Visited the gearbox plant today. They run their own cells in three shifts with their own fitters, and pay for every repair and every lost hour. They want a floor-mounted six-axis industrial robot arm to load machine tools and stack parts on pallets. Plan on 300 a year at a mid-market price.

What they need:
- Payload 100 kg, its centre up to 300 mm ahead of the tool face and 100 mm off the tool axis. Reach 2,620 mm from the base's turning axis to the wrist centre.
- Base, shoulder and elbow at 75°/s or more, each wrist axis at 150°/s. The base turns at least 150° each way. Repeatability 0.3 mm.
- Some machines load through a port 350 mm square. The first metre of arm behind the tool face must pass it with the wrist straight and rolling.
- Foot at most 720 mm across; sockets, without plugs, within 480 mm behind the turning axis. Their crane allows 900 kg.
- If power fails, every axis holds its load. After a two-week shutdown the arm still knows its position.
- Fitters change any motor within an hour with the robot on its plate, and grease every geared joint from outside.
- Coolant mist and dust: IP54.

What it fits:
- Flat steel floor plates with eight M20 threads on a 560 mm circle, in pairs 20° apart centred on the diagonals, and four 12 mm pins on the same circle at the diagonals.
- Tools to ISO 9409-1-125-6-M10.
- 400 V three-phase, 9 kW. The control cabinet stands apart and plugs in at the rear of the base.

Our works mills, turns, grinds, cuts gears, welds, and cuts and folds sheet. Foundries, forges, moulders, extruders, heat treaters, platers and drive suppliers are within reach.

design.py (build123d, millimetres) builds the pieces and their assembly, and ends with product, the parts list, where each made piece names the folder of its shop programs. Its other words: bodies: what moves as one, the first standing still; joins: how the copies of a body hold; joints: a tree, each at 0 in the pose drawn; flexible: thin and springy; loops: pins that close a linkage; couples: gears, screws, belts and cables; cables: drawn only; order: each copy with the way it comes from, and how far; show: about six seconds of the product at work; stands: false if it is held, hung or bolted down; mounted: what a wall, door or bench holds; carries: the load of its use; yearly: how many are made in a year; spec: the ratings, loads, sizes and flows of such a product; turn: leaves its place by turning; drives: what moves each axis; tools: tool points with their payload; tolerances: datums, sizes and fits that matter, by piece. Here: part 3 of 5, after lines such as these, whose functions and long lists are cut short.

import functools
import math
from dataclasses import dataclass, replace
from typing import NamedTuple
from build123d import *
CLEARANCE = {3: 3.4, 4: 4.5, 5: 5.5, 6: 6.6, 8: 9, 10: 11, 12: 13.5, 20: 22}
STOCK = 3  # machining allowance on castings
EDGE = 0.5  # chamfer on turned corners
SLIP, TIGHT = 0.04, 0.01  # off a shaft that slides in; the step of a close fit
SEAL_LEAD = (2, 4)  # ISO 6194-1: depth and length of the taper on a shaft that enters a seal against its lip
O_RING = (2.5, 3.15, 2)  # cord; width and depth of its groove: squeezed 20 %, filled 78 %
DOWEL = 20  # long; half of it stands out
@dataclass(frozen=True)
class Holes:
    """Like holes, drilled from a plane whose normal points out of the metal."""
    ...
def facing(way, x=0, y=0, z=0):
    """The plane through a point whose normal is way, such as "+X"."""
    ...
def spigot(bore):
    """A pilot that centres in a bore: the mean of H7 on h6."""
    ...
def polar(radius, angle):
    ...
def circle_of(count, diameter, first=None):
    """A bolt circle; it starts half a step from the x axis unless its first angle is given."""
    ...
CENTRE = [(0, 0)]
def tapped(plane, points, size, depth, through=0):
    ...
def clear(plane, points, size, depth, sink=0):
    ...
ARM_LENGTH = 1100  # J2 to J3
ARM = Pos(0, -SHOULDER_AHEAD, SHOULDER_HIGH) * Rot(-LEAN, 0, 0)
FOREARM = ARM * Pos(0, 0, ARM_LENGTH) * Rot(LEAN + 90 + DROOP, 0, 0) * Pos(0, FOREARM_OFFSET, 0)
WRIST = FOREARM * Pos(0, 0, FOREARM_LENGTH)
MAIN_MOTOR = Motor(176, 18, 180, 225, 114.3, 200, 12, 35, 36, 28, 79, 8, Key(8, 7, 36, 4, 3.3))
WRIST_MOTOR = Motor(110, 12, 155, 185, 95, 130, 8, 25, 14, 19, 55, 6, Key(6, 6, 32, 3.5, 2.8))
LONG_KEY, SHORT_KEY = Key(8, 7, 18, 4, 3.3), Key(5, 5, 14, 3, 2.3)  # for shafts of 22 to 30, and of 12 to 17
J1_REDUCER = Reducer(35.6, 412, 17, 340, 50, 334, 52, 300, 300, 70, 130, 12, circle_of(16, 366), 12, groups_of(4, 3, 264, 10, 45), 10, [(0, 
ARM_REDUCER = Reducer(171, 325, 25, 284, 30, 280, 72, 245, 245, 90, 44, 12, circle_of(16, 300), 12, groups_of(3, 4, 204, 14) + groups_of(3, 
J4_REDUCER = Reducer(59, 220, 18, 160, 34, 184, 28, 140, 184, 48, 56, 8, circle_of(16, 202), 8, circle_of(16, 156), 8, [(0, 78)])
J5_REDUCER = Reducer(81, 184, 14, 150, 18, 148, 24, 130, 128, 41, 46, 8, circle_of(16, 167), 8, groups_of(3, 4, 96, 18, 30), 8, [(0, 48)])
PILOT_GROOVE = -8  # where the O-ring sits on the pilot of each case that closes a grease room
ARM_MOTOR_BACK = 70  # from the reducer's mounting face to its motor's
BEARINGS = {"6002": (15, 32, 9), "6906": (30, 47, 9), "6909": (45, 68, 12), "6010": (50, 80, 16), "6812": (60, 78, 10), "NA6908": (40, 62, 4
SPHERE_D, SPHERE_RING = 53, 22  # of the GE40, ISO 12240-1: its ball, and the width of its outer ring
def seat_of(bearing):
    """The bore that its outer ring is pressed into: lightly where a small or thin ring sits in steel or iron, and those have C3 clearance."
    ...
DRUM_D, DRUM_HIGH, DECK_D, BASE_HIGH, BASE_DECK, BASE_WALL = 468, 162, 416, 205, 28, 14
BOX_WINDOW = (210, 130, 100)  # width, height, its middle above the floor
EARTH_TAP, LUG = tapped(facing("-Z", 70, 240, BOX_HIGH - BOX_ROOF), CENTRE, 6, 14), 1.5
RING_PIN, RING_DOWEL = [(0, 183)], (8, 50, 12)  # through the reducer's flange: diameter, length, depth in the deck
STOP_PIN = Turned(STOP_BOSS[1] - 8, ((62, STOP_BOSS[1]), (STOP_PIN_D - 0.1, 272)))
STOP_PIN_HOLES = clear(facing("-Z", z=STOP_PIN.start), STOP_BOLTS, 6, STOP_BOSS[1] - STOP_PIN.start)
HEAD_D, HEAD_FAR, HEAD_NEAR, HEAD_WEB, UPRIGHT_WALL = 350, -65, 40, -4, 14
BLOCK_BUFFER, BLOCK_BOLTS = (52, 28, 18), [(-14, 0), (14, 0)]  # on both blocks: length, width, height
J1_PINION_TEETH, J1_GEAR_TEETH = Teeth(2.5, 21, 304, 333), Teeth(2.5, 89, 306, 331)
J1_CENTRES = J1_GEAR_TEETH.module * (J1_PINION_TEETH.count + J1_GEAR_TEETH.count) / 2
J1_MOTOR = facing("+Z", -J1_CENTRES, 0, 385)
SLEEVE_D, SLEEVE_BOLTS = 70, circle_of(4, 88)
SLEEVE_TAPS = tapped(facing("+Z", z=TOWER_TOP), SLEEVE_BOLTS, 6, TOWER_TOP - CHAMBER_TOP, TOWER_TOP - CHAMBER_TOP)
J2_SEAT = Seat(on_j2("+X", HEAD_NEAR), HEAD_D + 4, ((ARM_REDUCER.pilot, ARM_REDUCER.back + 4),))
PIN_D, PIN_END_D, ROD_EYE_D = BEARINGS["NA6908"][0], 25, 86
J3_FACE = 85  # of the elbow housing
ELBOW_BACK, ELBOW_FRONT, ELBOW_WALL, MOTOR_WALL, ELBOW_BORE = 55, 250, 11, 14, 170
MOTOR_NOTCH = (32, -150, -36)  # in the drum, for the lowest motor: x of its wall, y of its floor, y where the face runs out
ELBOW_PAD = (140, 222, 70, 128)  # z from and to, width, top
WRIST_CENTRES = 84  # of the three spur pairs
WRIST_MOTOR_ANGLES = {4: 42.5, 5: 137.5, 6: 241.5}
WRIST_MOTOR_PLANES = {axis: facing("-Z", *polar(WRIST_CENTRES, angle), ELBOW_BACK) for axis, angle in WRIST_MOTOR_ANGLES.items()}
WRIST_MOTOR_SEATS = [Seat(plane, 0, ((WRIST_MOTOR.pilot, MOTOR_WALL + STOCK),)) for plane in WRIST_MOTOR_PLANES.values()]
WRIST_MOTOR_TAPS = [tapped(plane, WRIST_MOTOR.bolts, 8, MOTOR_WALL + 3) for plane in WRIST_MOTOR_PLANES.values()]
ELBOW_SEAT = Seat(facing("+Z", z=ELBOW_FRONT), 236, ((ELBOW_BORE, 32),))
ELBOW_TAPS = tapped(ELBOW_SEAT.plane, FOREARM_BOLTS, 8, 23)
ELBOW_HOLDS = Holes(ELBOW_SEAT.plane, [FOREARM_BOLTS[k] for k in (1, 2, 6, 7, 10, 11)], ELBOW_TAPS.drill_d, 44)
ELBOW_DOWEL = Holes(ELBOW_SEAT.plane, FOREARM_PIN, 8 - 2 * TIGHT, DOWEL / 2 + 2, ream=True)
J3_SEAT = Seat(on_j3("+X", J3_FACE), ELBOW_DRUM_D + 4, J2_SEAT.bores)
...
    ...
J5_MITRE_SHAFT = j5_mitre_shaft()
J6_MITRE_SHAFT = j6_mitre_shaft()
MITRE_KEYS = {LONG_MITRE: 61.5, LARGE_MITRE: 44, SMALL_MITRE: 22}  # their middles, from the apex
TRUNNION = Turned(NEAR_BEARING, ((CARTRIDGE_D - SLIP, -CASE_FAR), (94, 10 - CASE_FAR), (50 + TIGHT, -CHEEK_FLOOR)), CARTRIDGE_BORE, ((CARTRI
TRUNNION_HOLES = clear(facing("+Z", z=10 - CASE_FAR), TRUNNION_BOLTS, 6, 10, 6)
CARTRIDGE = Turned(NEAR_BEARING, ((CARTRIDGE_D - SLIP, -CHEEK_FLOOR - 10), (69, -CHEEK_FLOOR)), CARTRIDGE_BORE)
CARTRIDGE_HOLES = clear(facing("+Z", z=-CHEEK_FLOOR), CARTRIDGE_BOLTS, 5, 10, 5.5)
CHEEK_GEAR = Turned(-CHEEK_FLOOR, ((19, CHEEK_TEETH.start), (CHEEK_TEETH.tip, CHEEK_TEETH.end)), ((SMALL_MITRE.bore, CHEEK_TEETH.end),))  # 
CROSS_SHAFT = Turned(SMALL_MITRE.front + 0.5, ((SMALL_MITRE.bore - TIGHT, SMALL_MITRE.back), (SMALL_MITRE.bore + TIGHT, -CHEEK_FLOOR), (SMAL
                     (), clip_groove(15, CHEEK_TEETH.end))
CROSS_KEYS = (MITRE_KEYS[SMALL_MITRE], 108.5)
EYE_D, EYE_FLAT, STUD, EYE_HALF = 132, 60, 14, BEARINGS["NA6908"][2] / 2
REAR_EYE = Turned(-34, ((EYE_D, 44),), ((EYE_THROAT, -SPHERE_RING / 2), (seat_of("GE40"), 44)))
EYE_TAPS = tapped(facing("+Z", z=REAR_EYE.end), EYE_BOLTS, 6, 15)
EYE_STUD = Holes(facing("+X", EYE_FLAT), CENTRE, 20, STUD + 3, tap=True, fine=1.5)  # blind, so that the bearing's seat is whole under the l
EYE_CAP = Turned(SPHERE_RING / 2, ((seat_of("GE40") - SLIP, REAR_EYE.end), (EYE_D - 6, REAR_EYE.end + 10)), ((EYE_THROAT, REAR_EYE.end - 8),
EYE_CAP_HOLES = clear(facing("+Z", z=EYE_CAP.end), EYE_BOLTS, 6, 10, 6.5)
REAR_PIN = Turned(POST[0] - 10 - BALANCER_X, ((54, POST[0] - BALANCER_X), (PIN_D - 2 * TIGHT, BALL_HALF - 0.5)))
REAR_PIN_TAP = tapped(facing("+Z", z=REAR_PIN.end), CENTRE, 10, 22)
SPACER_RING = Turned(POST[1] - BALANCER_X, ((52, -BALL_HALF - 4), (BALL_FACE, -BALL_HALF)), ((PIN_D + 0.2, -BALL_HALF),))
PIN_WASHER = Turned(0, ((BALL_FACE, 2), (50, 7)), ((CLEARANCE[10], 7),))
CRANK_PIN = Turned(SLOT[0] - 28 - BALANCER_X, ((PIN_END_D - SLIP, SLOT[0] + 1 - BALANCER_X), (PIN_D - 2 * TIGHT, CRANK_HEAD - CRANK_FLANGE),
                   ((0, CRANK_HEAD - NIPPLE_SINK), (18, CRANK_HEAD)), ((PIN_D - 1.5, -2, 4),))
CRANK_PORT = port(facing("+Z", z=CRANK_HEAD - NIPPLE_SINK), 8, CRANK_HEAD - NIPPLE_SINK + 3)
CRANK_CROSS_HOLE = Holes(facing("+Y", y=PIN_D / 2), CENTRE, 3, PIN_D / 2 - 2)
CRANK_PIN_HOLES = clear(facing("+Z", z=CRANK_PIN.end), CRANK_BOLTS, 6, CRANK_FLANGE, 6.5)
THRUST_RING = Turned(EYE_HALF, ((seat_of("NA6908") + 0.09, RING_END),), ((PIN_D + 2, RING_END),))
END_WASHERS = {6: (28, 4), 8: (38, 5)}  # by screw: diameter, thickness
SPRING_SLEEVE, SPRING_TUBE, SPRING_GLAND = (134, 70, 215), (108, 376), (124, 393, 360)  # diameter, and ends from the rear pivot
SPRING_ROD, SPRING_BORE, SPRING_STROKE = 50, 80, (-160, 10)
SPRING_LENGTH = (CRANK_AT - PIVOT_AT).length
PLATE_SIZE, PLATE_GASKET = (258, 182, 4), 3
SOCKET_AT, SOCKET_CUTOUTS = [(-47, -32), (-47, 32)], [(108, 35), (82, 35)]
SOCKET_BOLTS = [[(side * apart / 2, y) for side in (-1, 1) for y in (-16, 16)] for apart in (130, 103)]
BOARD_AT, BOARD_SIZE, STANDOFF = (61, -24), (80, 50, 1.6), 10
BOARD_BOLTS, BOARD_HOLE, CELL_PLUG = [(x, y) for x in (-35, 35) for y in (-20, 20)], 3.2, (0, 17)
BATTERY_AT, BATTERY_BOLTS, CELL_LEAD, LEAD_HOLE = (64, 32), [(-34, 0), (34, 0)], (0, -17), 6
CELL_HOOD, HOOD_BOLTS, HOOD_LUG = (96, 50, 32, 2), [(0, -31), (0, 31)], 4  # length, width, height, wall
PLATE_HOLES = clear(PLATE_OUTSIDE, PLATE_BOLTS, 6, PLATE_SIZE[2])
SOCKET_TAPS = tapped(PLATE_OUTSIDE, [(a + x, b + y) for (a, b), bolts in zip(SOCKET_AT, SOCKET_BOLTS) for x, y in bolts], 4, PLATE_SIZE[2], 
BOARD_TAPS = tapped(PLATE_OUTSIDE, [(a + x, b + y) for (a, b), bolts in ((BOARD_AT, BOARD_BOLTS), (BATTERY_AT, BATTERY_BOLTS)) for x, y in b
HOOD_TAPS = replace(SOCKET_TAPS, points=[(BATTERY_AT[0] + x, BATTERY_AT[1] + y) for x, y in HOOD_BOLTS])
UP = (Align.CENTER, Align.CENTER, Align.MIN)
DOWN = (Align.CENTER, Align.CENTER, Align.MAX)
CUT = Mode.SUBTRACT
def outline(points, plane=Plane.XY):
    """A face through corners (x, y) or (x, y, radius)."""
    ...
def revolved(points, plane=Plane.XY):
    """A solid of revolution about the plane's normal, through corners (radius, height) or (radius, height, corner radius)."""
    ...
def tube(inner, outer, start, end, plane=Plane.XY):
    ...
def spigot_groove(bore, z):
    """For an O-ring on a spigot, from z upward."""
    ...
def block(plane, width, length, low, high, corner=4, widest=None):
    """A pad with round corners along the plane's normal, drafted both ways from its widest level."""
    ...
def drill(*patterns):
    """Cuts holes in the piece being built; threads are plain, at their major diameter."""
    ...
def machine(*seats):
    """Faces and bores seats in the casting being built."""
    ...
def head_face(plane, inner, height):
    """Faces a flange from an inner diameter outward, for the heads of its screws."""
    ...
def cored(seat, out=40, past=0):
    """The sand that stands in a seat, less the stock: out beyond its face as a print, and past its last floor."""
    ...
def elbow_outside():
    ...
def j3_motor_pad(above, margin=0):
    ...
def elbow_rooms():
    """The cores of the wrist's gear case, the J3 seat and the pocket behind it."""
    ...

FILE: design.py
def make_elbow_housing():
    with BuildPart() as elbow:
        add(elbow_outside())
        add(elbow_rooms(), mode=CUT)
        x, low, high = MOTOR_NOTCH
        extrude(outline([(-130, low + 2), (x - 2, low + 2, 25), (x - 2, high), (130, high), (130, 130), (-130, 130)], Plane.XY.offset(ELBOW_BACK)), STOCK + 2, dir=(0, 0, -1), mode=CUT)
        with Locations(facing("+Y", 0, ELBOW_PAD[3], sum(ELBOW_PAD[:2]) / 2)):
            Box(ELBOW_PAD[2] + 2, ELBOW_PAD[1] - ELBOW_PAD[0] + 2, STOCK + 1, align=UP, mode=CUT)
        extrude(j3_motor_pad(0, 1), STOCK + 1, mode=CUT)
        machine(ELBOW_SEAT, *WRIST_MOTOR_SEATS, J3_SEAT, J3_MOTOR_SEAT)
        drill(ELBOW_HOLDS)
        drill(ELBOW_TAPS, ELBOW_DOWEL, *WRIST_MOTOR_TAPS, J3_CASE_TAPS, J3_MOTOR_TAPS, *J3_BUFFER_TAPS, J3_PORTS, *ELBOW_PORTS, STRAP_TAPS, ELBOW_MARK)
    return elbow.part


def forearm_profile(before, rows, after):
    """A solid of revolution with straight ends and a flowing middle; points are (radius, z)."""
    with BuildPart() as solid:
        with BuildSketch(Plane.XZ):
            with BuildLine():
                Polyline(*before, rows[0])
                Spline(*rows)
                Polyline(rows[-1], *after, before[0])
            make_face()
        revolve(axis=Axis.Z)
    return solid.part


@functools.cache
def forearm_outside():
    nose, start, end = FOREARM_NOSE
    collar, rim, flange = ELBOW_BORE / 2 + STOCK, FOREARM_FLANGE_D / 2, ELBOW_FRONT + FOREARM_FLANGE
    front = J4_REDUCER.flange_d / 2
    with BuildPart() as forearm:
        add(forearm_profile([(0, start - STOCK), (nose / 2, start - STOCK), (nose / 2 + 2, end), (collar - STOCK - 2, ELBOW_FRONT - 14), (collar, ELBOW_FRONT - 13), (collar, ELBOW_FRONT - STOCK),
                             (rim, ELBOW_FRONT - STOCK), (rim, flange + 2), (93.5, flange + 3)], FOREARM_ROWS,
                            [(front - 2, J4_FACE - FRONT_FLANGE), (front, J4_FACE - FRONT_FLANGE + 2), (front, J4_FACE + STOCK), (0, J4_FACE + STOCK)]))
        side, top = FOREARM_PAD
        add([block(facing("+X", 0, top - 14, z), 28, side, -side / 2, side / 2, 3, 0) for z in FOREARM_PADS])
        add(block(facing("+X", 0, FOREARM_MARK.plane.origin.Y + TAB_PROUD, FOREARM_MARK.plane.origin.Z), 2 * TAB_PROUD, WRIST_TAB[1], -WRIST_TAB[0] / 2, WRIST_TAB[0] / 2, 3, 0))
    return forearm.part


@functools.cache
def forearm_room():
    nose, start, end = FOREARM_NOSE
    rows = [(radius - FOREARM_WALL, z) for radius, z in FOREARM_ROWS[1:-2]]
    with BuildPart() as room:
        add(forearm_profile([(0, end), (nose / 2 - 6, end), (73, ELBOW_FRONT - 14), (78, ELBOW_FRONT + 30)], rows, [(J4_REDUCER.pilot / 2 - FOREARM_WALL, J4_FACE - 52), (J4_REDUCER.pilot / 2 - FOREARM_WALL, J4_FACE - 30), (0, J4_FACE - 30)]))
        add([cored(NOSE_SEAT, past=5), cored(J4_SEAT, past=2)])
    return room.part


def make_forearm():
    radius = spigot(ELBOW_BORE) / 2
    with BuildPart() as forearm:
        add(forearm_outside())
        add(forearm_room(), mode=CUT)
        add(revolved([(radius, ELBOW_FRONT - 20), (radius, ELBOW_FRONT), (FOREARM_FLANGE_D, ELBOW_FRONT), (FOREARM_FLANGE_D, ELBOW_FRONT - 20)]), mode=CUT)
        add(spigot_groove(ELBOW_BORE, SPIGOT_GROOVE), mode=CUT)
        head_face(FOREARM_HOLES.plane, *FOREARM_HEAD_FACE)
        machine(NOSE_SEAT, J4_SEAT)
        drill(FOREARM_HOLES, FOREARM_DOWEL, RETAINER_TAPS[4], J4_CASE_TAPS, *FOREARM_PAD_TAPS, FOREARM_MARK)
    return forearm.part


def zero_tab(mark):
    """A lug under the wrist that carries a gauge hole."""
    return block(mark.plane, *WRIST_TAB, -22, 0, 3)


@functools.cache
def wrist_body_outside():
    flange, face, neck, case, drum = BODY_FLANGE_D / 2, BODY_BACK + BODY_FLANGE, NECK_D / 2, CASE_D / 2, J5_DRUM_D / 2
    with BuildPart() as body:
        add(revolved([(0, BODY_BACK - STOCK), (flange, BODY_BACK - STOCK), (flange, face + 2), (neck + 22, face + 3.5, 6), (neck, face + 16, 20), (neck, -20), (0, -20)]))
        add(revolved([(0, CASE_FAR - STOCK), (case, CASE_FAR - STOCK), (case, J5_DRUM_BACK - 8, 12), (drum, J5_DRUM_BACK, 5), (drum, J5_FACE + STOCK), (0, J5_FACE + STOCK)], facing("+X")))
        add([revolved([(0, 0), (9, 0), (12, -11), (0, -11)], boss.plane) for boss in BODY_PORTS])
        add([zero_tab(mark) for mark in BODY_MARKS])
    return body.part


@functools.cache
def wrist_body_room():
    bore = SLEEVE_OD / 2
    with BuildPart() as room:
        add(cored(BODY_SEAT, past=4))
        add(revolved([(0, BODY_BACK + 58), (bore + 1.5, BODY_BACK + 58, 2), (bore + 1.5, 0), (0, 0)]))
        add(revolved([(0, -34), (37, -34, 6), (37, J5_FACE), (0, J5_FACE)], facing("+X")))
        add([cored(J5_SEAT, past=1), cored(TRUNNION_SEAT, past=4)])
    return room.part


def make_wrist_body():
    with BuildPart() as body:
        add(wrist_body_outside())
        add(wrist_body_room(), mode=CUT)
        head_face(BODY_BOLTS.plane, *BODY_HEAD_FACE)
        machine(BODY_SEAT, J5_SEAT, TRUNNION_SEAT)
        drill(BODY_BOLTS, BODY_DOWEL, J5_CASE_TAPS, TRUNNION_TAPS, *BODY_PORTS, *BODY_MARKS)
    return body.part


def cheek_plan(x, width):
    with BuildSketch(facing("+X", x, 0, CHEEK_CENTRES / 2)) as plan:
        SlotCenterToCenter(CHEEK_CENTRES, width, rotation=90)
    return plan.sketch


@functools.cache
def swing_housing_outside():
    barrel, case = J6_BARREL_D / 2, GEAR_CASE_D / 2
    face, z0, z1, height = BAR
    with BuildPart() as swing:
        extrude(cheek_plan(CHEEK_OUTER - STOCK, CHEEK_D), CHEEK_INNER - CHEEK_OUTER + STOCK, dir=(1, 0, 0))
        fillet(swing.edges().group_by(Axis.X)[-1], 3)
        boss, end = PIVOT_BOSS
        add(revolved([(0, CHEEK_INNER - 1), (boss / 2 + 4, CHEEK_INNER - 1), (boss / 2, end, 3), (0, end)], facing("+X")))
        add(revolved([(0, CHEEK_INNER - 5), (case + 4, CHEEK_INNER - 5), (case + 4, CHEEK_INNER + 4), (case, CHEEK_INNER + 14), (case, GEAR_CASE_END, 15), (0, GEAR_CASE_END + 2)], facing("+X", 0, 0, CHEEK_CENTRES)))
        add(block(facing("+Y", (face + STOCK + CHEEK_INNER - 6) / 2, 0, (z0 + z1) / 2), face + STOCK - CHEEK_INNER + 6, z1 - z0, -height / 2, height / 2, 2, 0))
        add(revolved([(0, z0 + 4), (case + 6, z0 + 4), (barrel, J6_FACE - 48, 14), (barrel, J6_FACE + STOCK), (0, J6_FACE + STOCK)]))
        add([revolved([(0, STOCK), (9, STOCK), (12, -26), (0, -26)], boss.plane) for boss in J6_PORTS])
        add(zero_tab(SWING_MARK))
        # the relief that passes over the wrist body's tab
        reach, half = TAB_RELIEF
        add(revolved([(0, -half - 4), (J5_DRUM_D / 2, -half - 4), (reach, -half, 3), (reach, half, 3), (J5_DRUM_D / 2, half + 4), (0, half + 4)], facing("+X", J5_FACE - 14)), mode=CUT)
    return swing.part


@functools.cache
def swing_housing_room():
    with BuildPart() as room:
        extrude(cheek_plan(CHEEK_FLOOR - STOCK, CHEEK_ROOM - 2 * STOCK), 50, dir=(-1, 0, 0))
        add([cored(PIVOT_SEAT, 10, 30), cored(CARTRIDGE_SEAT, 10, 4), cored(J6_SEAT, past=1)])
        add(revolved([(0, -30), (23, -30, 3), (23, 23, 10), (0, 23)], facing("+X", 0, 0, CHEEK_CENTRES)))
        add(revolved([(0, CHEEK_CENTRES), (22, CHEEK_CENTRES), (22, CHEEK_CENTRES + 22), (44, J6_FACE - 44), (44, J6_FACE), (0, J6_FACE)]))
    return room.part


def make_swing_housing():
    with BuildPart() as swing:
        add(swing_housing_outside())
        add(swing_housing_room(), mode=CUT)
        split(bisect_by=Plane.YZ.offset(CHEEK_OUTER))
        split(bisect_by=Plane.YZ.offset(BAR[0]), keep=Keep.BOTTOM)
        extrude(cheek_plan(CHEEK_FLOOR, CHEEK_ROOM), 30, dir=(-1, 0, 0), mode=CUT)
        with Locations(*[boss.plane for boss in J6_PORTS]):
            Box(*PLUG_FLAT, STOCK + 1, align=UP, mode=CUT)
        machine(J6_SEAT, PIVOT_SEAT, CARTRIDGE_SEAT)
        drill(J6_CASE_TAPS, CARTRIDGE_TAPS, COVER_TAPS, BAR_TAPS, BAR_DOWELS, *J6_PORTS, SWING_MARK)
    return swing.part

# ================================================================ turned, hobbed and milled pieces


def seal_lead(radius, z, way):
    """The two corners of the taper on a shaft that ends at z and points that way, in the order of z."""
    return [(radius, z - way * SEAL_LEAD[1]), (radius - SEAL_LEAD[0], z)][::way]


def contour(start, steps, inside=False, mouth=EDGE, lead=0):
    """The corners (radius, z) of a row of steps, with every outer corner chamfered."""
    corners, z = [], start
    radii = [d / 2 for d, end in steps]
    for k, (radius, (d, end)) in enumerate(zip(radii, steps)):
        into = 1 if inside else -1
        first, last = [min(EDGE, into * (radii[other] - radius)) if 0 <= other < len(radii) else edge for other, edge in ((k - 1, EDGE), (k + 1, mouth))]
        corners += [(radius + into * first, z), (radius, z + first)] if radius and first > 0 else [(radius, z)]
        corners += [(radius, end - last), (radius + into * last, end)] if radius and last > 0 else [(radius, end)]
        z = end
    if lead < 0:
        corners[:2] = seal_lead(radii[0], start, lead)
    if lead > 0:
        corners[-2:] = seal_lead(radii[-1], z, lead)
    return [corner for corner, after in zip(corners, corners[1:] + [()]) if not after or math.dist(corner, after) > 1e-6]


def turned(spec):
    """The blank of a turned piece."""
    outside, inside = contour(spec.start, spec.outside, lead=spec.lead), contour(spec.start, spec.inside or ((0, spec.end),), True, spec.mouth)
    axis = [k for k, (radius, z) in enumerate(inside) if radius == 0]
    with BuildPart() as blank:
        add(revolved(outside + [corner for k, corner in enumerate(inside) if k not in axis[1:-1]][::-1]))
        for d, z, width in spec.grooves:
            add(revolved([(d / 2, z), (d / 2 + 3, z), (d / 2 + 3, z + width), (d / 2, z + width)]), mode=CUT)
    return blank.part


def flank(module, count, radius):
    """Half the angle, in degrees, that an involute tooth of 20 degrees spans at a radius."""
    pressure = math.radians(20)
    roll = math.acos(min(module * count / 2 * math.cos(pressure) / radius, 1))
    return math.degrees((math.pi / 2 - BACKLASH / module) / count + math.tan(pressure) - pressure - math.tan(roll) + roll)


def tooth_gap(module, count):
    """The gap between two teeth, about +x, as the points of one flank from root to beyond the tip."""
    pitch = module * count / 2
    radii = (pitch - 1.25 * module, pitch - module, pitch + 0.1 * module, pitch + 1.1 * module)
    points = [polar(radius, 180 / count - flank(module, count, radius)) for radius in radii]
    return [(points[0][0], max(points[1][1] - 0.2 * module, 0.1 * module)), *points[1:]]


def gap_face(points, plane=Plane.XY):
    mirrored = [(x, -y) for x, y in points]
    with BuildSketch(plane) as gap:
        with BuildLine():
            Polyline(points[1], points[0], mirrored[0], mirrored[1])
            ThreePointArc(*points[1:])
            ThreePointArc(*mirrored[1:])
            Polyline(points[-1], (points[-1][0] + points[0][1], 0), mirrored[-1])
        make_face()
    return gap.sketch


def hob(teeth):
    """Cuts spur teeth in the piece being built; a tooth stands on +x, over the keyway."""
    gap = extrude(gap_face(tooth_gap(teeth.module, teeth.count), Plane.XY.offset(teeth.start)), teeth.end - teeth.start, dir=(0, 0, 1), mode=Mode.PRIVATE)
    add([Rot(0, 0, 360 * (k + 0.5) / teeth.count) * gap for k in range(teeth.count)], mode=CUT)


def broach(bore, key, start, end):
    """Cuts a hub's keyway, toward +x."""
    with Locations((0, 0, start)):
        Box(bore / 2 + key.in_hub, key.width, end - start, align=(Align.MIN, Align.CENTER, Align.MIN), mode=CUT)


def key_shape(key, shaft, z, height):
    """A key, or its seat, on the +x side of a shaft along z."""
    with BuildPart() as bar:
        with BuildSketch(facing("+X", shaft / 2 - key.in_shaft, 0, z)):
            SlotOverall(key.length, key.width, rotation=90)
        extrude(amount=height)
    return bar.part


def keyed_gear(spec, teeth, key):
    with BuildPart() as gear:
        add(turned(spec))
        hob(teeth)
        broach(min(d for d, end in spec.inside), key, spec.start, spec.end)
    return gear.part


def drilled(spec, *patterns):
    with BuildPart() as piece:
        add(turned(spec))
        drill(*patterns)
    return piece.part


def make_centre_gear():
    with BuildPart() as gear:
        add(turned(CENTRE_GEAR))
        hob(J1_GEAR_TEETH)
        drill(CENTRE_GEAR_BOLTS)
    return gear.part


def make_j1_pinion():
    return keyed_gear(J1_PINION, J1_PINION_TEETH, MAIN_MOTOR.key)


def make_j4_pinion():
    return keyed_gear(PINIONS[4], PINION_TEETH[4], WRIST_MOTOR.key)


def make_j5_pinion():
    return keyed_gear(PINIONS[5], PINION_TEETH[5], WRIST_MOTOR.key)


def make_j6_pinion():
    return keyed_gear(PINIONS[6], PINION_TEETH[6], WRIST_MOTOR.key)


def shaft_gear(axis):
    """Broached for its tube's two flats; a set screw bears on one of them."""
    spec, drive_tube = GEARS[axis], TUBES[axis]
    with BuildPart() as gear:
        add(turned(spec))
        hob(GEAR_TEETH[axis])
        with BuildSketch(Plane.XY.offset(spec.start)):
            Circle(drive_tube.d / 2)
            Rectangle(drive_tube.flats, drive_tube.d, mode=Mode.INTERSECT)
        extrude(amount=spec.end - spec.start, mode=CUT)
        drill(TUBE_SET_SCREWS[axis], *GEAR_HOLES[axis])
    return gear.part


def make_j4_gear():
    return shaft_gear(4)


def make_j5_gear():
    return shaft_gear(5)


def make_j6_gear():
    return shaft_gear(6)


def flat_ring(bore, outside, bolts, screw):
    with BuildPart() as ring:
        with BuildSketch():
            Circle(outside / 2)
            Circle(bore / 2, mode=CUT)
        extrude(amount=RETAINER)
        drill(clear(Plane.XY.offset(RETAINER), bolts, screw, RETAINER))
    return ring.part


def make_j4_retainer():
    return flat_ring(*RETAINERS[4], RETAINER_TAPS[4].d)


def make_j5_retainer():
    return flat_ring(*RETAINERS[5], RETAINER_TAPS[5].d)


def make_j6_retainer():
    return flat_ring(*RETAINERS[6], RETAINER_TAPS[6].d)


def make_gland_ring():
    return flat_ring(SLEEVE_BORE, SLEEVE_HEAD[0], SLEEVE_BOLTS, SLEEVE_TAPS.d)


def make_cheek_gear():
    return keyed_gear(CHEEK_GEAR, CHEEK_TEETH, SHORT_KEY)


def inner_spline(teeth):
    """The corners of the hole that takes a stub."""
    m, count = teeth.module, teeth.count
    side = [(radius, flank(m, count, radius) + math.degrees(SPLINE_PLAY / 2 / radius)) for radius in (m * (count + k) / 2 for k in (-1.4, 0, 1.2, 2.5))]
    return [polar(radius, 360 * k / count + way * angle) for k in range(count) for way in (-1, 1) for radius, angle in side[::-way]]


def spline_sleeve(axis):
    spec = SPLINE_SLEEVES[axis]
    with BuildPart() as sleeve:
        add(turned(spec))
        extrude(outline(inner_spline(STUBS[axis]), Plane.XY.offset(spec.end)), SLEEVE_LENGTH, dir=(0, 0, -1), mode=CUT)
    return sleeve.part


def make_j4_spline_sleeve():
    return spline_sleeve(4)


def make_j5_spline_sleeve():
    return spline_sleeve(5)


def make_j6_spline_sleeve():
    return spline_sleeve(6)


def long_shaft(axis):
    d, wall, flats, start, _ = TUBES[axis]
    with BuildPart() as shaft:
        add(tube(d - 2 * wall, d - SLIP, start, SPLINE_SLEEVES[axis].start))
        with Locations(*[(side * ((flats - SLIP) / 2 + wall), 0, start) for side in (1, -1)]):
            Box(2 * wall, d, GEARS[axis].end - start, align=UP, mode=CUT)
    return shaft.part


def make_j4_tube():
    return long_shaft(4)


def make_j5_tube():
    return long_shaft(5)


def make_j6_shaft():
    return long_shaft(6)


def mitre_keyseat(mitre, apex=0, side=-1):
    """In a shaft along z, for a mitre gear whose hub lies to that side of its apex."""
    return key_shape(mitre.key, mitre.bore, apex + side * MITRE_KEYS[mitre], mitre.key.height)


def mitre_shaft(spec, spline, mitre):
    with BuildPart() as shaft:
        add(turned(spec))
        hob(spline)
        add(mitre_keyseat(mitre), mode=CUT)
    return shaft.part


def make_j5_mitre_shaft():
    return mitre_shaft(J5_MITRE_SHAFT, STUBS[5], LONG_MITRE)


def make_j6_mitre_shaft():
    return mitre_shaft(J6_MITRE_SHAFT, STUBS[6], SMALL_MITRE)


def make_cross_shaft():
    with BuildPart() as shaft:
        add(turned(CROSS_SHAFT))
        add([key_shape(SHORT_KEY, SMALL_MITRE.bore, z, SHORT_KEY.height) for z in CROSS_KEYS], mode=CUT)
    return shaft.part


def make_stop_pin():
    return drilled(STOP_PIN, STOP_PIN_HOLES)


def make_hose_strap():
    (width, thick), low = STRAP_SECTION, ELBOW_PAD[3]
    with BuildPart() as strap:
        extrude(outline([(low, STRAP_FRONT), (low + thick, STRAP_FRONT), (low + thick, STRAP_BACK, STRAP_BEND), (STRAP_TOP, STRAP_BACK), (STRAP_TOP, STRAP_BACK - thick),
                         (low, STRAP_BACK - thick, STRAP_BEND + thick)], facing("+X")), width / 2, both=True)
        drill(STRAP_HOLES, STRAP_CLAMP_TAP)
    return strap.part


def make_cable_sleeve():
    return drilled(CABLE_SLEEVE, SLEEVE_HOLES)


def make_pinion_sleeve():
    return turned(PINION_SLEEVE)


def make_trunnion():
    return drilled(TRUNNION, TRUNNION_HOLES)


def make_cartridge():
    return drilled(CARTRIDGE, CARTRIDGE_HOLES)


def make_tool_flange():
    return drilled(TOOL_FLANGE, TOOL_TAPS, TOOL_DOWEL, TOOL_BOLTS, FLANGE_DOWEL, FLANGE_MARK)


def make_rear_eye():
    with BuildPart() as eye:
        add(turned(REAR_EYE))
        split(bisect_by=EYE_STUD.plane, keep=Keep.BOTTOM)
        drill(EYE_TAPS, EYE_STUD)
    return eye.part


def make_eye_cap():
    return drilled(EYE_CAP, EYE_CAP_HOLES)


def make_rear_pin():
    return drilled(REAR_PIN, REAR_PIN_TAP)


def make_spacer_ring():
    return turned(SPACER_RING)


def make_crank_pin():
    return drilled(CRANK_PIN, CRANK_PIN_HOLES, CRANK_PORT, CRANK_CROSS_HOLE)


def make_thrust_ring():
    return turned(THRUST_RING)


def end_washer(screw):
    d, thick = END_WASHERS[screw]
    with BuildPart() as washer:
        Cylinder(d / 2, thick, align=UP)
        Hole(CLEARANCE[screw] / 2)
    return washer.part


def make_pinion_washer():
    return end_washer(6)


def make_j1_washer():
    return end_washer(8)


def make_pin_washer():
    return turned(PIN_WASHER)


def side_plate_plan():
    """Seen from the near side: x up, y forward."""
    with BuildSketch() as plan:
        Circle(SIDE_PLATE_D / 2)
        RectangleRounded(BAR[3], BAR[2], 5, align=(Align.CENTER, Align.MIN))
        fillet([v for v in plan.vertices() if abs(abs(v.X) - BAR[3] / 2) < 0.01 and v.Y < SIDE_PLATE_D / 2], 40)
    return plan.sketch


def make_side_plate():
    z, length, height, depth, corner = PLATE_RECESS
    bolts = J5_REDUCER.carrier_bolts
    with BuildPart() as plate:
        extrude(PLATE_FACE * side_plate_plan(), SIDE_PLATE, dir=(-1, 0, 0))
        chamfer(plate.faces().sort_by(Axis.X)[-1].edges(), 2)
        with BuildSketch(PLATE_FACE):
            for k in range(0, len(bolts), 4):
                SlotArc(Edge.make_three_point_arc(bolts[k], bolts[k + 1], bolts[k + 3]), KIDNEY[0])
        extrude(amount=-KIDNEY[1], mode=CUT)
        with BuildSketch(PLATE_FACE):
            with Locations((0, z)):
                RectangleRounded(height, length, corner)
        extrude(amount=-depth, mode=CUT)
        machine(PLATE_SEAT)
        drill(PLATE_CARRIER_BOLTS, PLATE_BAR_BOLTS, PLATE_DOWELS, PLATE_CARRIER_DOWEL, PLATE_MARK)
    return plate.part


def cheek_sheet(thick, window, *patterns):
    """Lies flat, its length along y."""
    with BuildPart() as sheet:
        with BuildSketch():
            SlotCenterToCenter(CHEEK_CENTRES, CHEEK_D, rotation=90)
            if window:
                SlotCenterToCenter(CHEEK_CENTRES, window, rotation=90, mode=CUT)
        extrude(amount=thick)
        drill(*[replace(holes, plane=Plane.XY.offset(thick)) for holes in patterns])
    return sheet.part


def make_cheek_cover():
    return cheek_sheet(COVER, 0, COVER_HOLES, COVER_PORTS)


def make_cheek_gasket():
    return cheek_sheet(GASKET, CHEEK_ROOM, COVER_HOLES)


def make_connector_plate():
    with BuildPart() as plate:
        with BuildSketch():
            RectangleRounded(*PLATE_SIZE[:2], 8)
            for place, cutout in zip(SOCKET_AT, SOCKET_CUTOUTS):
                with Locations(place):
                    RectangleRounded(*cutout, 4, mode=CUT)
            with Locations(Pos(*BATTERY_AT) * Pos(*CELL_LEAD)):
                Circle(LEAD_HOLE / 2, mode=CUT)
        extrude(amount=PLATE_SIZE[2])
        drill(PLATE_HOLES, SOCKET_TAPS, BOARD_TAPS, HOOD_TAPS)
    return plate.part


def make_plate_gasket():
    with BuildPart() as gasket:
        with BuildSketch():
            RectangleRounded(*PLATE_SIZE[:2], 8)
            RectangleRounded(*BOX_WINDOW[:2], 14, mode=CUT)
        extrude(amount=PLATE_GASKET)
        drill(replace(PLATE_HOLES, plane=Plane.XY.offset(PLATE_GASKET)))
    return gasket.part


def make_battery_board():
    with BuildPart() as board:
        with BuildSketch():
            Rectangle(*BOARD_SIZE[:2])
            with Locations(*BOARD_BOLTS):
                Circle(BOARD_HOLE / 2, mode=CUT)
        extrude(amount=BOARD_SIZE[2])
    return board.part


# ================================================================ bought parts, modelled simply to their sizes


def ring_groove(d, face, into):
    """The groove of an O-ring of mean diameter d in a face; into is 1 or -1 along z."""
    return tube(d - O_RING[1], d + O_RING[1], face, face + into * O_RING[2])


def bore_ring(bore):
    """The mean diameter of an O-ring on a spigot."""
    return bore - 2 * O_RING[2] + O_RING[0]


def motor_ring(motor):
    return round(motor.pilot) + 8.5


def carrier_ring(reducer):
    """Inside the carrier's screws where it is hollow, so that their holes stay dry; else outside them."""
    bolts = 2 * max(math.hypot(*point) for point in reducer.carrier_bolts)
    return round(bolts) + (-reducer.carrier_screw - 8.5 if reducer in (J1_REDUCER, J4_REDUCER) else 2 * reducer.carrier_screw + 0.5)


def motor_plug(motor):
    """Where the power and the signal cable leave their plugs."""
    return [(0, motor.square / 2 + 44, -motor.body + 34), (0, motor.square / 2 + 22, -motor.length + 18)]


def motor_section(motor, z=0, inset=0):
    """Square, with a flute down each corner for the key of the flange's screw."""
    side, flute = motor.square - 2 - 2 * inset, motor.bolts[0][0] - motor.screw - 2 - inset
    with BuildSketch(Plane.XY.offset(z)) as section:
        RectangleRounded(side, 2 * flute, 3)
        RectangleRounded(2 * flute, side, 3)
        RegularPolygon(side / 2 - 1, 8, major_radius=False, rotation=22.5)
    return section.sketch


def motor_housing(motor):
    """Flange, stator tube, brake housing and encoder cap, with the two keyed plugs."""
    half, power, signal = motor.square / 2, *motor_plug(motor)
    with BuildPart() as housing:
        with BuildSketch():
            RectangleRounded(motor.square, motor.square, motor.screw + 2)
        extrude(amount=-motor.flange)
        Cylinder(spigot(motor.pilot) / 2, 4, align=UP)
        extrude(motor_section(motor, inset=1.5), -motor.body)
        for start, end in ((0, 0.7 * motor.body), (0.7 * motor.body + 3, motor.body)):  # a seam lies between stator and brake
            extrude(motor_section(motor, -start), start - end)
        with BuildSketch():
            RegularPolygon(0.66 * half, 8, major_radius=False, rotation=22.5)
        extrude(amount=-motor.length)
        chamfer(housing.edges().group_by(Axis.Z)[0], 3)
        with Locations(*[(x, y, -motor.body) for x, y in circle_of(4, 1.64 * half)]):  # the heads of its tie screws
            Cylinder(0.45 * motor.screw, 0.5 * motor.screw, align=DOWN)
        add(block(facing("+Y", 0, 0, power[2]), 46, 46, half - 4, half + 16))
        add(revolved([(0, half), (16, half), (16, power[1] - 14), (11, power[1] - 10), (11, power[1]), (0, power[1])], facing("+Y", 0, 0, power[2])))
        add(revolved([(0, 0.6 * half), (13, 0.6 * half), (13, signal[1] - 3), (10, signal[1]), (0, signal[1])], facing("+Y", 0, 0, signal[2])))
        add(revolved([(0, 5), (motor.collar / 2 + 0.05, 5), (motor.collar / 2 + 0.05, -motor.flange), (half - 7, -motor.flange), (half - 7, 8 - motor.body), (0.55 * half, 8 - motor.body), (0.55 * half, 5 - motor.length), (0, 5 - motor.length)]), mode=CUT)
        add(ring_groove(motor_ring(motor), 0, -1), mode=CUT)
        drill(clear(Plane.XY, motor.bolts, motor.screw, motor.flange))
    return housing.part


def motor_stator(motor):
    return tube(0.56 * motor.square, motor.square - 14, -motor.flange, -0.68 * motor.body)


def motor_brake(motor):
    return tube(motor.collar + 0.1, motor.square - 14, -0.74 * motor.body, 8 - motor.body)


def motor_encoder(motor):
    return tube(motor.shaft + 0.1, 0.55 * motor.square, 4 - motor.body, 8 - motor.length)


def motor_rotor(motor):
    """Shaft with its key, magnets and brake disc."""
    magnets, collar, shaft, disc = 0.27 * motor.square, motor.collar / 2, (motor.shaft - TIGHT) / 2, -0.74 * motor.body + 0.3
    with BuildPart() as rotor:
        add(revolved([(0, motor.shaft_end), (shaft - EDGE, motor.shaft_end), (shaft, motor.shaft_end - EDGE), (shaft, motor.shoulder), (collar, motor.shoulder), (collar, -motor.flange - 0.3),
                      (magnets, -motor.flange - 0.3), (magnets, disc), (collar, disc), (collar, 6 - motor.body), (shaft, 6 - motor.body), (shaft, 12 - motor.length), (0, 12 - motor.length)]))
        add(key_shape(motor.key, motor.shaft, (motor.shoulder + motor.shaft_end) / 2, motor.key.height))
        drill(motor_end_tap(motor))
    return rotor.part


def motor_end_tap(motor):
    return tapped(facing("+Z", z=motor.shaft_end), CENTRE, motor.end_screw, 22)


def case_holes(reducer, tap=False):
    top = facing("+Z", z=reducer.flange)
    return tapped(top, reducer.case_bolts, reducer.case_screw, reducer.flange, reducer.flange) if tap else clear(top, reducer.case_bolts, reducer.case_screw, reducer.flange)


def carrier_holes(reducer, through=False):
    if through:
        return clear(facing("-Z", z=-reducer.back), reducer.carrier_bolts, reducer.carrier_screw, reducer.back + reducer.out, 18)
    return tapped(facing("+Z", z=reducer.out), reducer.carrier_bolts, reducer.carrier_screw, 28 if reducer.carrier_screw > 8 else 15)


def reducer_case(reducer, *patterns, tap=False):
    """The pin ring, which runs between the carrier's two halves."""
    r, bore, middle = reducer, reducer.core / 2 + 0.1, (reducer.nose - reducer.back) / 2
    pilot, nose = spigot(r.pilot) / 2, spigot(r.nose_d) / 2
    with BuildPart() as case:
        add(revolved([(bore, -r.back), (r.pilot / 2 - 1, -r.back), (pilot, 1 - r.back), (pilot, 0), (r.flange_d / 2, 0), (r.flange_d / 2, r.flange - 1), (r.flange_d / 2 - 1, r.flange),
                      (nose, r.flange), (nose, r.nose), (bore, r.nose), (bore, middle + 8), (bore - 4, middle + 8), (bore - 4, middle - 8), (bore, middle - 8)]))
        if reducer != J1_REDUCER:
            add(spigot_groove(r.pilot, PILOT_GROOVE), mode=CUT)
        drill(case_holes(reducer, tap), *patterns)
    return case.part


def reducer_carrier(reducer, recesses, through=False):
    """Both carrier halves, with the cranks and discs between them. recesses: its bore, as corners from the output face to the back."""
    r, core, face, middle = reducer, reducer.core / 2, spigot(reducer.carrier) / 2, (reducer.nose - reducer.back) / 2
    step = [(core, r.nose + 0.5), (face, r.nose + 0.5)] if face > core else [(face, r.nose + 0.5)]
    with BuildPart() as carrier:
        add(revolved([(core, -r.back), (core, middle - 8.1), (core - 4, middle - 8.1), (core - 4, middle + 8.1), (core, middle + 8.1), *step, (face, r.out - 0.5), (face - 0.5, r.out), *recesses]))
        add(ring_groove(carrier_ring(reducer), r.out, -1), mode=CUT)
        drill(carrier_holes(reducer, through), Holes(facing("+Z", z=r.out), r.pins, r.pin - 2 * TIGHT, DOWEL / 2))
    return carrier.part


def input_bore(reducer, top):
    """The corners of the room for the input, from top to the back, with a groove for its collar at z = 0 to 6."""
    radius = reducer.hub / 2 + 0.1
    return [(radius, top), (radius, 6.1), (radius + 3, 6.1), (radius + 3, -0.1), (radius, -0.1), (radius, -reducer.back)]


def input_outside(reducer, back, top):
    radius = reducer.hub / 2
    return [(radius, back), (radius, 0), (radius + 3, 0), (radius + 3, 6), (radius, 6), (radius, top)]


J1_CASE_PIN = Holes(facing("+Z", z=J1_REDUCER.flange), RING_PIN, RING_DOWEL[0], J1_REDUCER.flange)
J1_INPUT_TAPS = tapped(facing("+Z", z=GEAR_SEAT - BASE_HIGH), CENTRE_GEAR_BOLTS.points, 6, 15)


def make_j1_input():
    with BuildPart() as hub:
        add(revolved([(45, -J1_REDUCER.back), *input_outside(J1_REDUCER, -J1_REDUCER.back, GEAR_SEAT - BASE_HIGH), (45, GEAR_SEAT - BASE_HIGH)]))
        drill(J1_INPUT_TAPS)
    return hub.part


def arm_carrier(through):
    return reducer_carrier(ARM_REDUCER, [(0, ARM_REDUCER.out), (0, 72), *input_bore(ARM_REDUCER, 72)], through)


def make_arm_input():
    """The input gear of the J2 and J3 reducers, bored for the motor."""
    back, end = MAIN_MOTOR.shoulder - ARM_MOTOR_BACK + 1, MAIN_MOTOR.shaft_end - ARM_MOTOR_BACK + 3
    with BuildPart() as gear:
        add(revolved([(0, end), (MAIN_MOTOR.shaft / 2, end), (MAIN_MOTOR.shaft / 2, back), *input_outside(ARM_REDUCER, back, 70), (0, 70)]))
        broach(MAIN_MOTOR.shaft, MAIN_MOTOR.key, back, end)
    return gear.part


def make_j4_input():
    """A hollow crank with a splined stub for the J4 tube; the other two tubes pass through."""
    start, ((nose, teeth), (tips, _)), _ = stub(STUBS[4])
    bore, back = TUBES[5].d / 2 + 1, -J4_REDUCER.back
    with BuildPart() as crank:
        add(revolved([(bore, start), (nose / 2, start), (nose / 2, teeth), (tips / 2, teeth), (tips / 2, back), *input_outside(J4_REDUCER, back, 40), (bore, 40)]))
        hob(STUBS[4])
    return crank.part


def shaft_input(reducer, mitre, apex, top):
    """A crank with a shaft for a mitre gear whose apex lies at z = apex."""
    shaft, tip, shoulder = (mitre.bore - TIGHT) / 2, apex + mitre.front + 0.5, apex + mitre.seat
    with BuildPart() as crank:
        add(revolved([(0, tip), (shaft, tip), (shaft, shoulder), *input_outside(reducer, shoulder, top), (0, top)]))
        add(mitre_keyseat(mitre, apex, 1), mode=CUT)
    return crank.part


def mitre_set_screw(mitre):
    return tapped(facing("-X", -mitre.hub / 2, 0, -mitre.screw), CENTRE, 5, (mitre.hub - mitre.bore) / 2 + 1, (mitre.hub - mitre.bore) / 2 + 1)


def mitre_gear(mitre):
    """The shop has no bevel generator, so these are catalogue gears with straight teeth"""
    m, cone, root = mitre.module, mitre.module * mitre.count / math.sqrt(2), math.sqrt(0.5)
    small = 1 - mitre.face / cone

    def at(length, height):
        return (length + height) * root, (height - length) * root

    heel, toe = at(cone, -2.2 * m), at(cone * small, -1.6 * m * small)
    recess = [(toe[0], -mitre.front)] if mitre.front > -toe[1] + 1 else []
    with BuildPart() as gear:
        add(revolved([(mitre.bore / 2, -mitre.front), *recess, toe, at(cone * small, m * small), at(cone, m), heel, (mitre.hub / 2, heel[1]), (mitre.hub / 2, 1 - mitre.back),
                      (mitre.nose / 2, 1 - mitre.back), (mitre.nose / 2, -mitre.back), (mitre.bore / 2, -mitre.back)]))
        points = [(x - cone, y) for x, y in tooth_gap(m, mitre.count / root)]
        sections = [gap_face([(x * f, y * f) for x, y in points], Plane((cone * f * root, 0, -cone * f * root), x_dir=(1, 0, 1), z_dir=(-1, 0, 1))) for f in (1.05, small - 0.05)]
        gap = loft(sections, ruled=True, mode=Mode.PRIVATE)
        add([Rot(0, 0, 360 * (k + 0.5) / mitre.count) * gap for k in range(mitre.count)], mode=CUT)
        broach(mitre.bore, mitre.key, -mitre.back, 0)
        drill(mitre_set_screw(mitre))
    return gear.part


def spring_barrel():
    """Along x from the rear pivot, with the stud for its eye."""
    (sleeve, start, end), (tube_d, front), floor = SPRING_SLEEVE, SPRING_TUBE, SPRING_TUBE[1] - SPRING_STROKE[1] - 25 + SPRING_STROKE[0]
    return revolved([(0, EYE_FLAT - STUD), (EYE_STUD.d / 2, EYE_FLAT - STUD), (EYE_STUD.d / 2, EYE_FLAT), (25, EYE_FLAT), (25, start), (sleeve / 2, start, 10), (sleeve / 2, end, 5), (tube_d / 2, end), (tube_d / 2, front),
                     (SPRING_BORE / 2, front), (SPRING_BORE / 2, floor), (SPRING_BORE / 2 - 8, floor), (SPRING_BORE / 2 - 8, start + 20), (0, start + 20)], facing("+X"))


def spring_gland():
    """Screwed over the end of the barrel."""
    (d, end, start), (tube_d, tube_end), bore = SPRING_GLAND, SPRING_TUBE, SPRING_ROD / 2 + 0.05
    with BuildPart() as gland:
        add(revolved([(bore, tube_end), (tube_d / 2, tube_end), (tube_d / 2, start), (d / 2, start, 2), (d / 2, end, 3), (bore, end)], facing("+X")))
        drill(Holes(facing("+X", SPRING_GLAND[1]), circle_of(6, 96), 8, 8))
    return gland.part


def spring_rod():
    """Piston, rod and eye."""
    piston, rod = SPRING_TUBE[1] - SPRING_STROKE[1], SPRING_ROD / 2
    with BuildPart() as plunger:
        add(revolved([(0, piston - 25), (SPRING_BORE / 2 - 0.05, piston - 25), (SPRING_BORE / 2 - 0.05, piston), (rod, piston), (rod, SPRING_LENGTH - 75), (rod - 4, SPRING_LENGTH - 66), (rod - 4, SPRING_LENGTH - 34), (0, SPRING_LENGTH - 34)], facing("+X")))
        with Locations((SPRING_LENGTH, 0, 0)):
            Cylinder(ROD_EYE_D / 2, 2 * EYE_HALF + 8)
            Hole(seat_of("NA6908") / 2)
    return plunger.part


def raceway(name, clear_of=0):
    """The corners of the inner ring's outside, with the groove that the balls run in."""
    bore, outside, width = BEARINGS[name]
    land, depth = (bore + 0.32 * (outside - bore)) / 2 + clear_of, 0.05 * (outside - bore)
    groove = [(land, width / 2 - 2.2 * depth), (land - depth, width / 2 - depth), (land - depth, width / 2 + depth), (land, width / 2 + 2.2 * depth)]
    return [(land, 1.6 * clear_of), *([] if name[0] == "N" else groove), (land, width - 1.6 * clear_of)]

def bearing_inner(name):
    bore, outside, width = BEARINGS[name]
    return revolved([(bore / 2 + 0.3, width), (bore / 2, width - 0.3), (bore / 2, 0.3), (bore / 2 + 0.3, 0), *raceway(name)])


def bearing_outer(name):
    """With the balls or needles and their shields."""
    bore, outside, width = BEARINGS[name]
    rim, land = outside / 2, (outside - 0.3 * (outside - bore)) / 2
    return revolved([(land, 0.16), (land, 0), (rim - 0.3, 0), (rim, 0.3), (rim, width - 0.3), (rim - 0.3, width), (land, width), (land, width - 0.16), *raceway(name, 0.1)[::-1]])


def ball_inner():
    bore, outside, width = BEARINGS["GE40"]
    with BuildPart() as ring:
        Sphere(SPHERE_D / 2)
        Cylinder(outside / 2, width, mode=Mode.INTERSECT)
        Hole(bore / 2)
    return ring.part


def ball_outer():
    with BuildPart() as ring:
        Cylinder(BEARINGS["GE40"][1] / 2, SPHERE_RING)
        chamfer(ring.edges().filter_by(GeomType.CIRCLE), EDGE)
        Sphere(SPHERE_D / 2 + 0.03, mode=CUT)
    return ring.part


def lip_seal(joint):
    """DIN 3760 A; the lip faces +z."""
    shaft, outside, width = SEALS[joint]
    r, rim = shaft / 2, outside / 2
    return revolved([(r + 1.5, 0), (rim, 0), (rim, width), (rim - 2, width), (rim - 2, 2), (r + 2.5, 2), (r + 2.5, width - 0.5), (r + 1.5, width - 0.5), (r - SLIP / 2, 0.72 * width), (r + 1.5, 2)])


def o_ring(d):
    with BuildPart() as ring:
        Torus(d / 2, O_RING[0] / 2)
    return ring.part


def circlip(d):
    groove, thick, _, lugs = CIRCLIPS[d]
    with BuildPart() as clip:
        with BuildSketch():
            Circle(groove / 2 + lugs)
            Rectangle(2 * lugs + 3, d, align=(Align.CENTER, Align.MAX), mode=Mode.INTERSECT)
            Circle(groove / 2 + 0.65 * lugs)
            Circle(groove / 2, mode=CUT)
            Rectangle(3, d, align=(Align.CENTER, Align.MAX), mode=CUT)
        extrude(amount=thick)
    return clip.part


def shim(d):
    return tube(d + 0.1, SHIMS[d], 0, SHIM)


def needle_cup():
    """With its needles and seals; their circle is a little over the shaft."""
    bore, outside, width = NEEDLE_CUP
    return revolved([(bore / 2 + 0.015, 0), (outside / 2, 0, 0.8), (outside / 2, width, 0.8), (bore / 2 + 0.015, width)])


@functools.cache
def cap_screw(d, length):
    """ISO 4762."""
    head, key = {3: (5.5, 2.5), 4: (7, 3), 5: (8.5, 4), 6: (10, 5), 8: (13, 6), 10: (16, 8), 12: (18, 10)}[d]
    with BuildPart() as screw:
        add(revolved([(0, -length), (d / 2 - 0.5, -length), (d / 2, 0.5 - length), (d / 2, 0), (head / 2, 0), (head / 2, 0.9 * d), (head / 2 - 0.1 * d, d), (0, d)]))
        with BuildSketch(Plane.XY.offset(d)):
            RegularPolygon(key / 2, 6, major_radius=False)
        extrude(amount=-0.55 * d, mode=CUT)
    return screw.part


@functools.cache
def button_screw(d, length):
    """ISO 7380."""
    head, height, key = {4: (7.6, 2.2, 2.5), 6: (10.5, 3.3, 4)}[d]
    with BuildPart() as screw:
        add(revolved([(0, -length), (d / 2 - 0.5, -length), (d / 2, 0.5 - length), (d / 2, 0), (head / 2, 0), (head / 2, 0.2 * height), (0.35 * head, height, 0.25 * d), (0, height)]))
        with BuildSketch(Plane.XY.offset(height)):
            RegularPolygon(key / 2, 6, major_radius=False)
        extrude(amount=-0.6 * height, mode=CUT)
    return screw.part


def set_screw(d, length):
    """ISO 4026."""
    with BuildPart() as screw:
        add(revolved([(0, -length), (d / 2 - 0.6, -length), (d / 2, 0.6 - length), (d / 2, 0), (0, 0)]))
        with BuildSketch():
            RegularPolygon(d / 4, 6, major_radius=False)
        extrude(amount=-0.39 * length, mode=CUT)
    return screw.part


def screw_plug():
    """DIN 908 M10x1."""
    with BuildPart() as plug:
        add(revolved([(0, -8), (4.3, -8), (5, -7.3), (5, 0), (7, 0), (7, 2.5), (6.5, 3), (0, 3)]))
        with BuildSketch(Plane.XY.offset(3)):
            RegularPolygon(2.5, 6, major_radius=False)
        extrude(amount=-5, mode=CUT)
    return plug.part


def grease_nipple():
    """DIN 71412 A M10x1."""
    with BuildPart() as nipple:
        add(revolved([(0, -5.5), (4.3, -5.5), (5, -4.8), (5, 0), (3.5, 3), (2.4, 6), (3.25, 8, 1), (2, 10.5), (0, 10.5)]))
        with BuildSketch():
            RegularPolygon(5.5, 6, major_radius=False)
        extrude(amount=3)
    return nipple.part


def stop_buffer():
    return revolved([(0, -12), (4, -12), (4, 0), (15, 0), (15, 18, 4), (0, 18)])


def block_buffer():
    length, width, height = BLOCK_BUFFER
    with BuildPart() as buffer:
        Box(length, width, height, align=UP)
        fillet(buffer.edges().group_by(Axis.Z)[-1], 2)
        drill(clear(Plane.XY.offset(height), BLOCK_BOLTS, 6, height, height - CLAMP_FLOOR))
    return buffer.part


def grommet():
    """It guards the leads against the sleeve's lower edge, and lets them turn."""
    bore = SLEEVE_BORE / 2
    return revolved([(bore - 3, -12), (bore - 1, -12), (bore + 0.2, -9), (bore + 0.2, 0), (bore + 3.5, 0), (bore + 3.5, 4, 2), (HOSE_D / 2 + 1, 4), (HOSE_D / 2 + 1, 2.5), (bore - 3, 2.5)])


def lead_seal():
    """Drawn as the gland ring squeezes it, by 12 %, with each hole closed on its lead and without the slits"""
    with BuildPart() as seal:
        with BuildSketch():
            Circle(LEAD_SEAL[0] / 2 + 0.2)
            for d, (x, y) in (*LEADS.values(), EARTH_CORE):
                with Locations((SPREAD * x, SPREAD * y)):
                    Circle(d / 2, mode=CUT)
        extrude(amount=LEAD_SEAL[1])
    return seal.part


def lead_grommet():
    hole, plate = LEAD_HOLE / 2, PLATE_SIZE[2]
    return revolved([(1.5, -plate), (hole - 0.5, -plate), (hole + 0.1, 1 - plate), (hole + 0.1, 0), (hole + 1.5, 0), (hole + 1.5, 2), (1.5, 2)])


def tube_plug():
    """It keeps the elbow's grease out of the inner tube, whose splines open into the dry forearm. Drawn plain, over its ribs"""
    (head, height, length, squeeze), bore = TUBE_PLUG, TUBES[6].d / 2 - TUBES[6].wall
    return revolved([(0, -height), (head / 2, -height), (head / 2, 0), (bore + squeeze, 0), (bore + squeeze, length - height), (bore - EDGE, length), (0, length)])


def hose_clamp(d):
    """What it holds lies along x over the screw. Its lid is drawn shut, with a hole for the driver"""
    with BuildPart() as clamp:
        with BuildSketch(Plane.YZ):
            with Locations((0, CLAMP_FOOT + d / 2)):
                Circle(d / 2 + 5)
            Rectangle(d + 10, CLAMP_FOOT + d / 2, align=(Align.CENTER, Align.MIN))
            with Locations((0, CLAMP_FOOT + d / 2)):
                Circle(d / 2, mode=CUT)
        extrude(amount=12, both=True)
        drill(clear(Plane.XY.offset(CLAMP_FOOT + d), CENTRE, 6, CLAMP_FOOT + d, CLAMP_FOOT + d - CLAMP_FLOOR))
    return clamp.part


def dowel(d, length):
    """ISO 2338."""
    return revolved([(0, 0), (0.4 * d, 0), (d / 2, 0.1 * d), (d / 2, length - 0.1 * d), (0.4 * d, length), (0, length)])


def ring_lug():
    with BuildPart() as lug:
        Cylinder(7, LUG, align=UP)
        with Locations((0, 6, 0)):
            Box(6, 14, LUG, align=(Align.CENTER, Align.MIN, Align.MIN))
        Hole(CLEARANCE[6] / 2)
    return lug.part


def heavy_socket(plug):
    """A rectangular bulkhead connector for power (0) or signals (1), with its insert and a locking lever."""
    (length, width), bolts = SOCKET_CUTOUTS[plug], SOCKET_BOLTS[plug]
    with BuildPart() as socket:
        with BuildSketch():
            RectangleRounded(2 * bolts[-1][0] + 10, 44, 4)
        extrude(amount=4)
        with BuildSketch():
            RectangleRounded(length - 4, width + 4, 5)
        extrude(amount=28)
        with BuildSketch():
            RectangleRounded(length - 2, width - 2, 4)
        extrude(amount=-18)
        with BuildSketch(Plane.XY.offset(28)):
            RectangleRounded(length - 12, width - 4, 3)
        extrude(amount=-14, mode=CUT)
        with Locations((0, 0, 18)):
            Cylinder(3, length + 4, rotation=(0, 90, 0))
        drill(clear(Plane.XY.offset(4), bolts, 4, 4))
    return socket.part


def standoff():
    with BuildPart() as post:
        with BuildSketch():
            RegularPolygon(2.75, 6, major_radius=False)
        extrude(amount=STANDOFF)
        Cylinder(1.5, 4, align=DOWN)
        drill(tapped(Plane.XY.offset(STANDOFF), CENTRE, 3, 7))
    return post.part


def battery():
    """A lithium cell in its clip."""
    with BuildPart() as cell:
        Box(78, 20, 2, align=UP)
        with Locations((0, 0, 14)):
            Cylinder(13, 52, rotation=(0, 90, 0))
        drill(clear(Plane.XY.offset(2), BATTERY_BOLTS, 3, 2))
    return cell.part


def cell_hood():
    length, width, height, wall = CELL_HOOD
    with BuildPart() as hood:
        with BuildSketch():
            RectangleRounded(length, width, 5)
        extrude(amount=height)
        with BuildSketch():
            SlotCenterToCenter(math.dist(*HOOD_BOLTS), 11, rotation=90)
        extrude(amount=HOOD_LUG)
        with BuildSketch():
            RectangleRounded(length - 2 * wall, width - 2 * wall, 3)
        extrude(amount=height - wall, mode=CUT)
        drill(clear(Plane.XY.offset(HOOD_LUG), HOOD_BOLTS, 4, HOOD_LUG))
    return hood.part


# ================================================================ where everything sits


def meshing(angle, gear, pinion, turned_by=0):
    """How far a pinion is turned to mesh with a spur gear, from which it lies at angle."""
    return angle + 180 + 180 / pinion.count + (angle - turned_by) * gear.count / pinion.count


def spin(angle):
    return Rot(0, 0, angle)


HERE, FLIP = Location(), Rot(180, 0, 0)
J1_FRAME, J2_FRAME, J3_FRAME = Pos(0, 0, BASE_HIGH), ARM * facing("+X", HEAD_NEAR).location, FOREARM * J3_SEAT.plane.location
J2_CASE, J3_CARRIER = J2_SEAT.plane.location, ARM * facing("+X", J3_FACE, 0, ARM_LENGTH).location
J4_FRAME, J5_FRAME, J6_FRAME = FOREARM * J4_SEAT.plane.location, WRIST * J5_SEAT.plane.location, WRIST * J6_SEAT.plane.location

# Motors, each turned so that its plugs face the harness, and their rotors
MOTORS = {1: J1_MOTOR.location * FLIP * spin(180), 2: J2_CASE * Pos(0, 0, -ARM_MOTOR_BACK) * spin(90), 3: J3_FRAME * Pos(0, 0, -ARM_MOTOR_BACK) * spin(180),
          **{axis: FOREARM * Pos(plane.origin) * spin(0 if axis < 6 else 90) for axis, plane in WRIST_MOTOR_PLANES.items()}}
PINION_AT = {1: Pos(-J1_CENTRES, 0) * spin(meshing(180, J1_GEAR_TEETH, J1_PINION_TEETH)),
             **{axis: FOREARM * Pos(*polar(WRIST_CENTRES, angle)) * spin(meshing(angle, GEAR_TEETH[axis], PINION_TEETH[axis])) for axis, angle in WRIST_MOTOR_ANGLES.items()}}
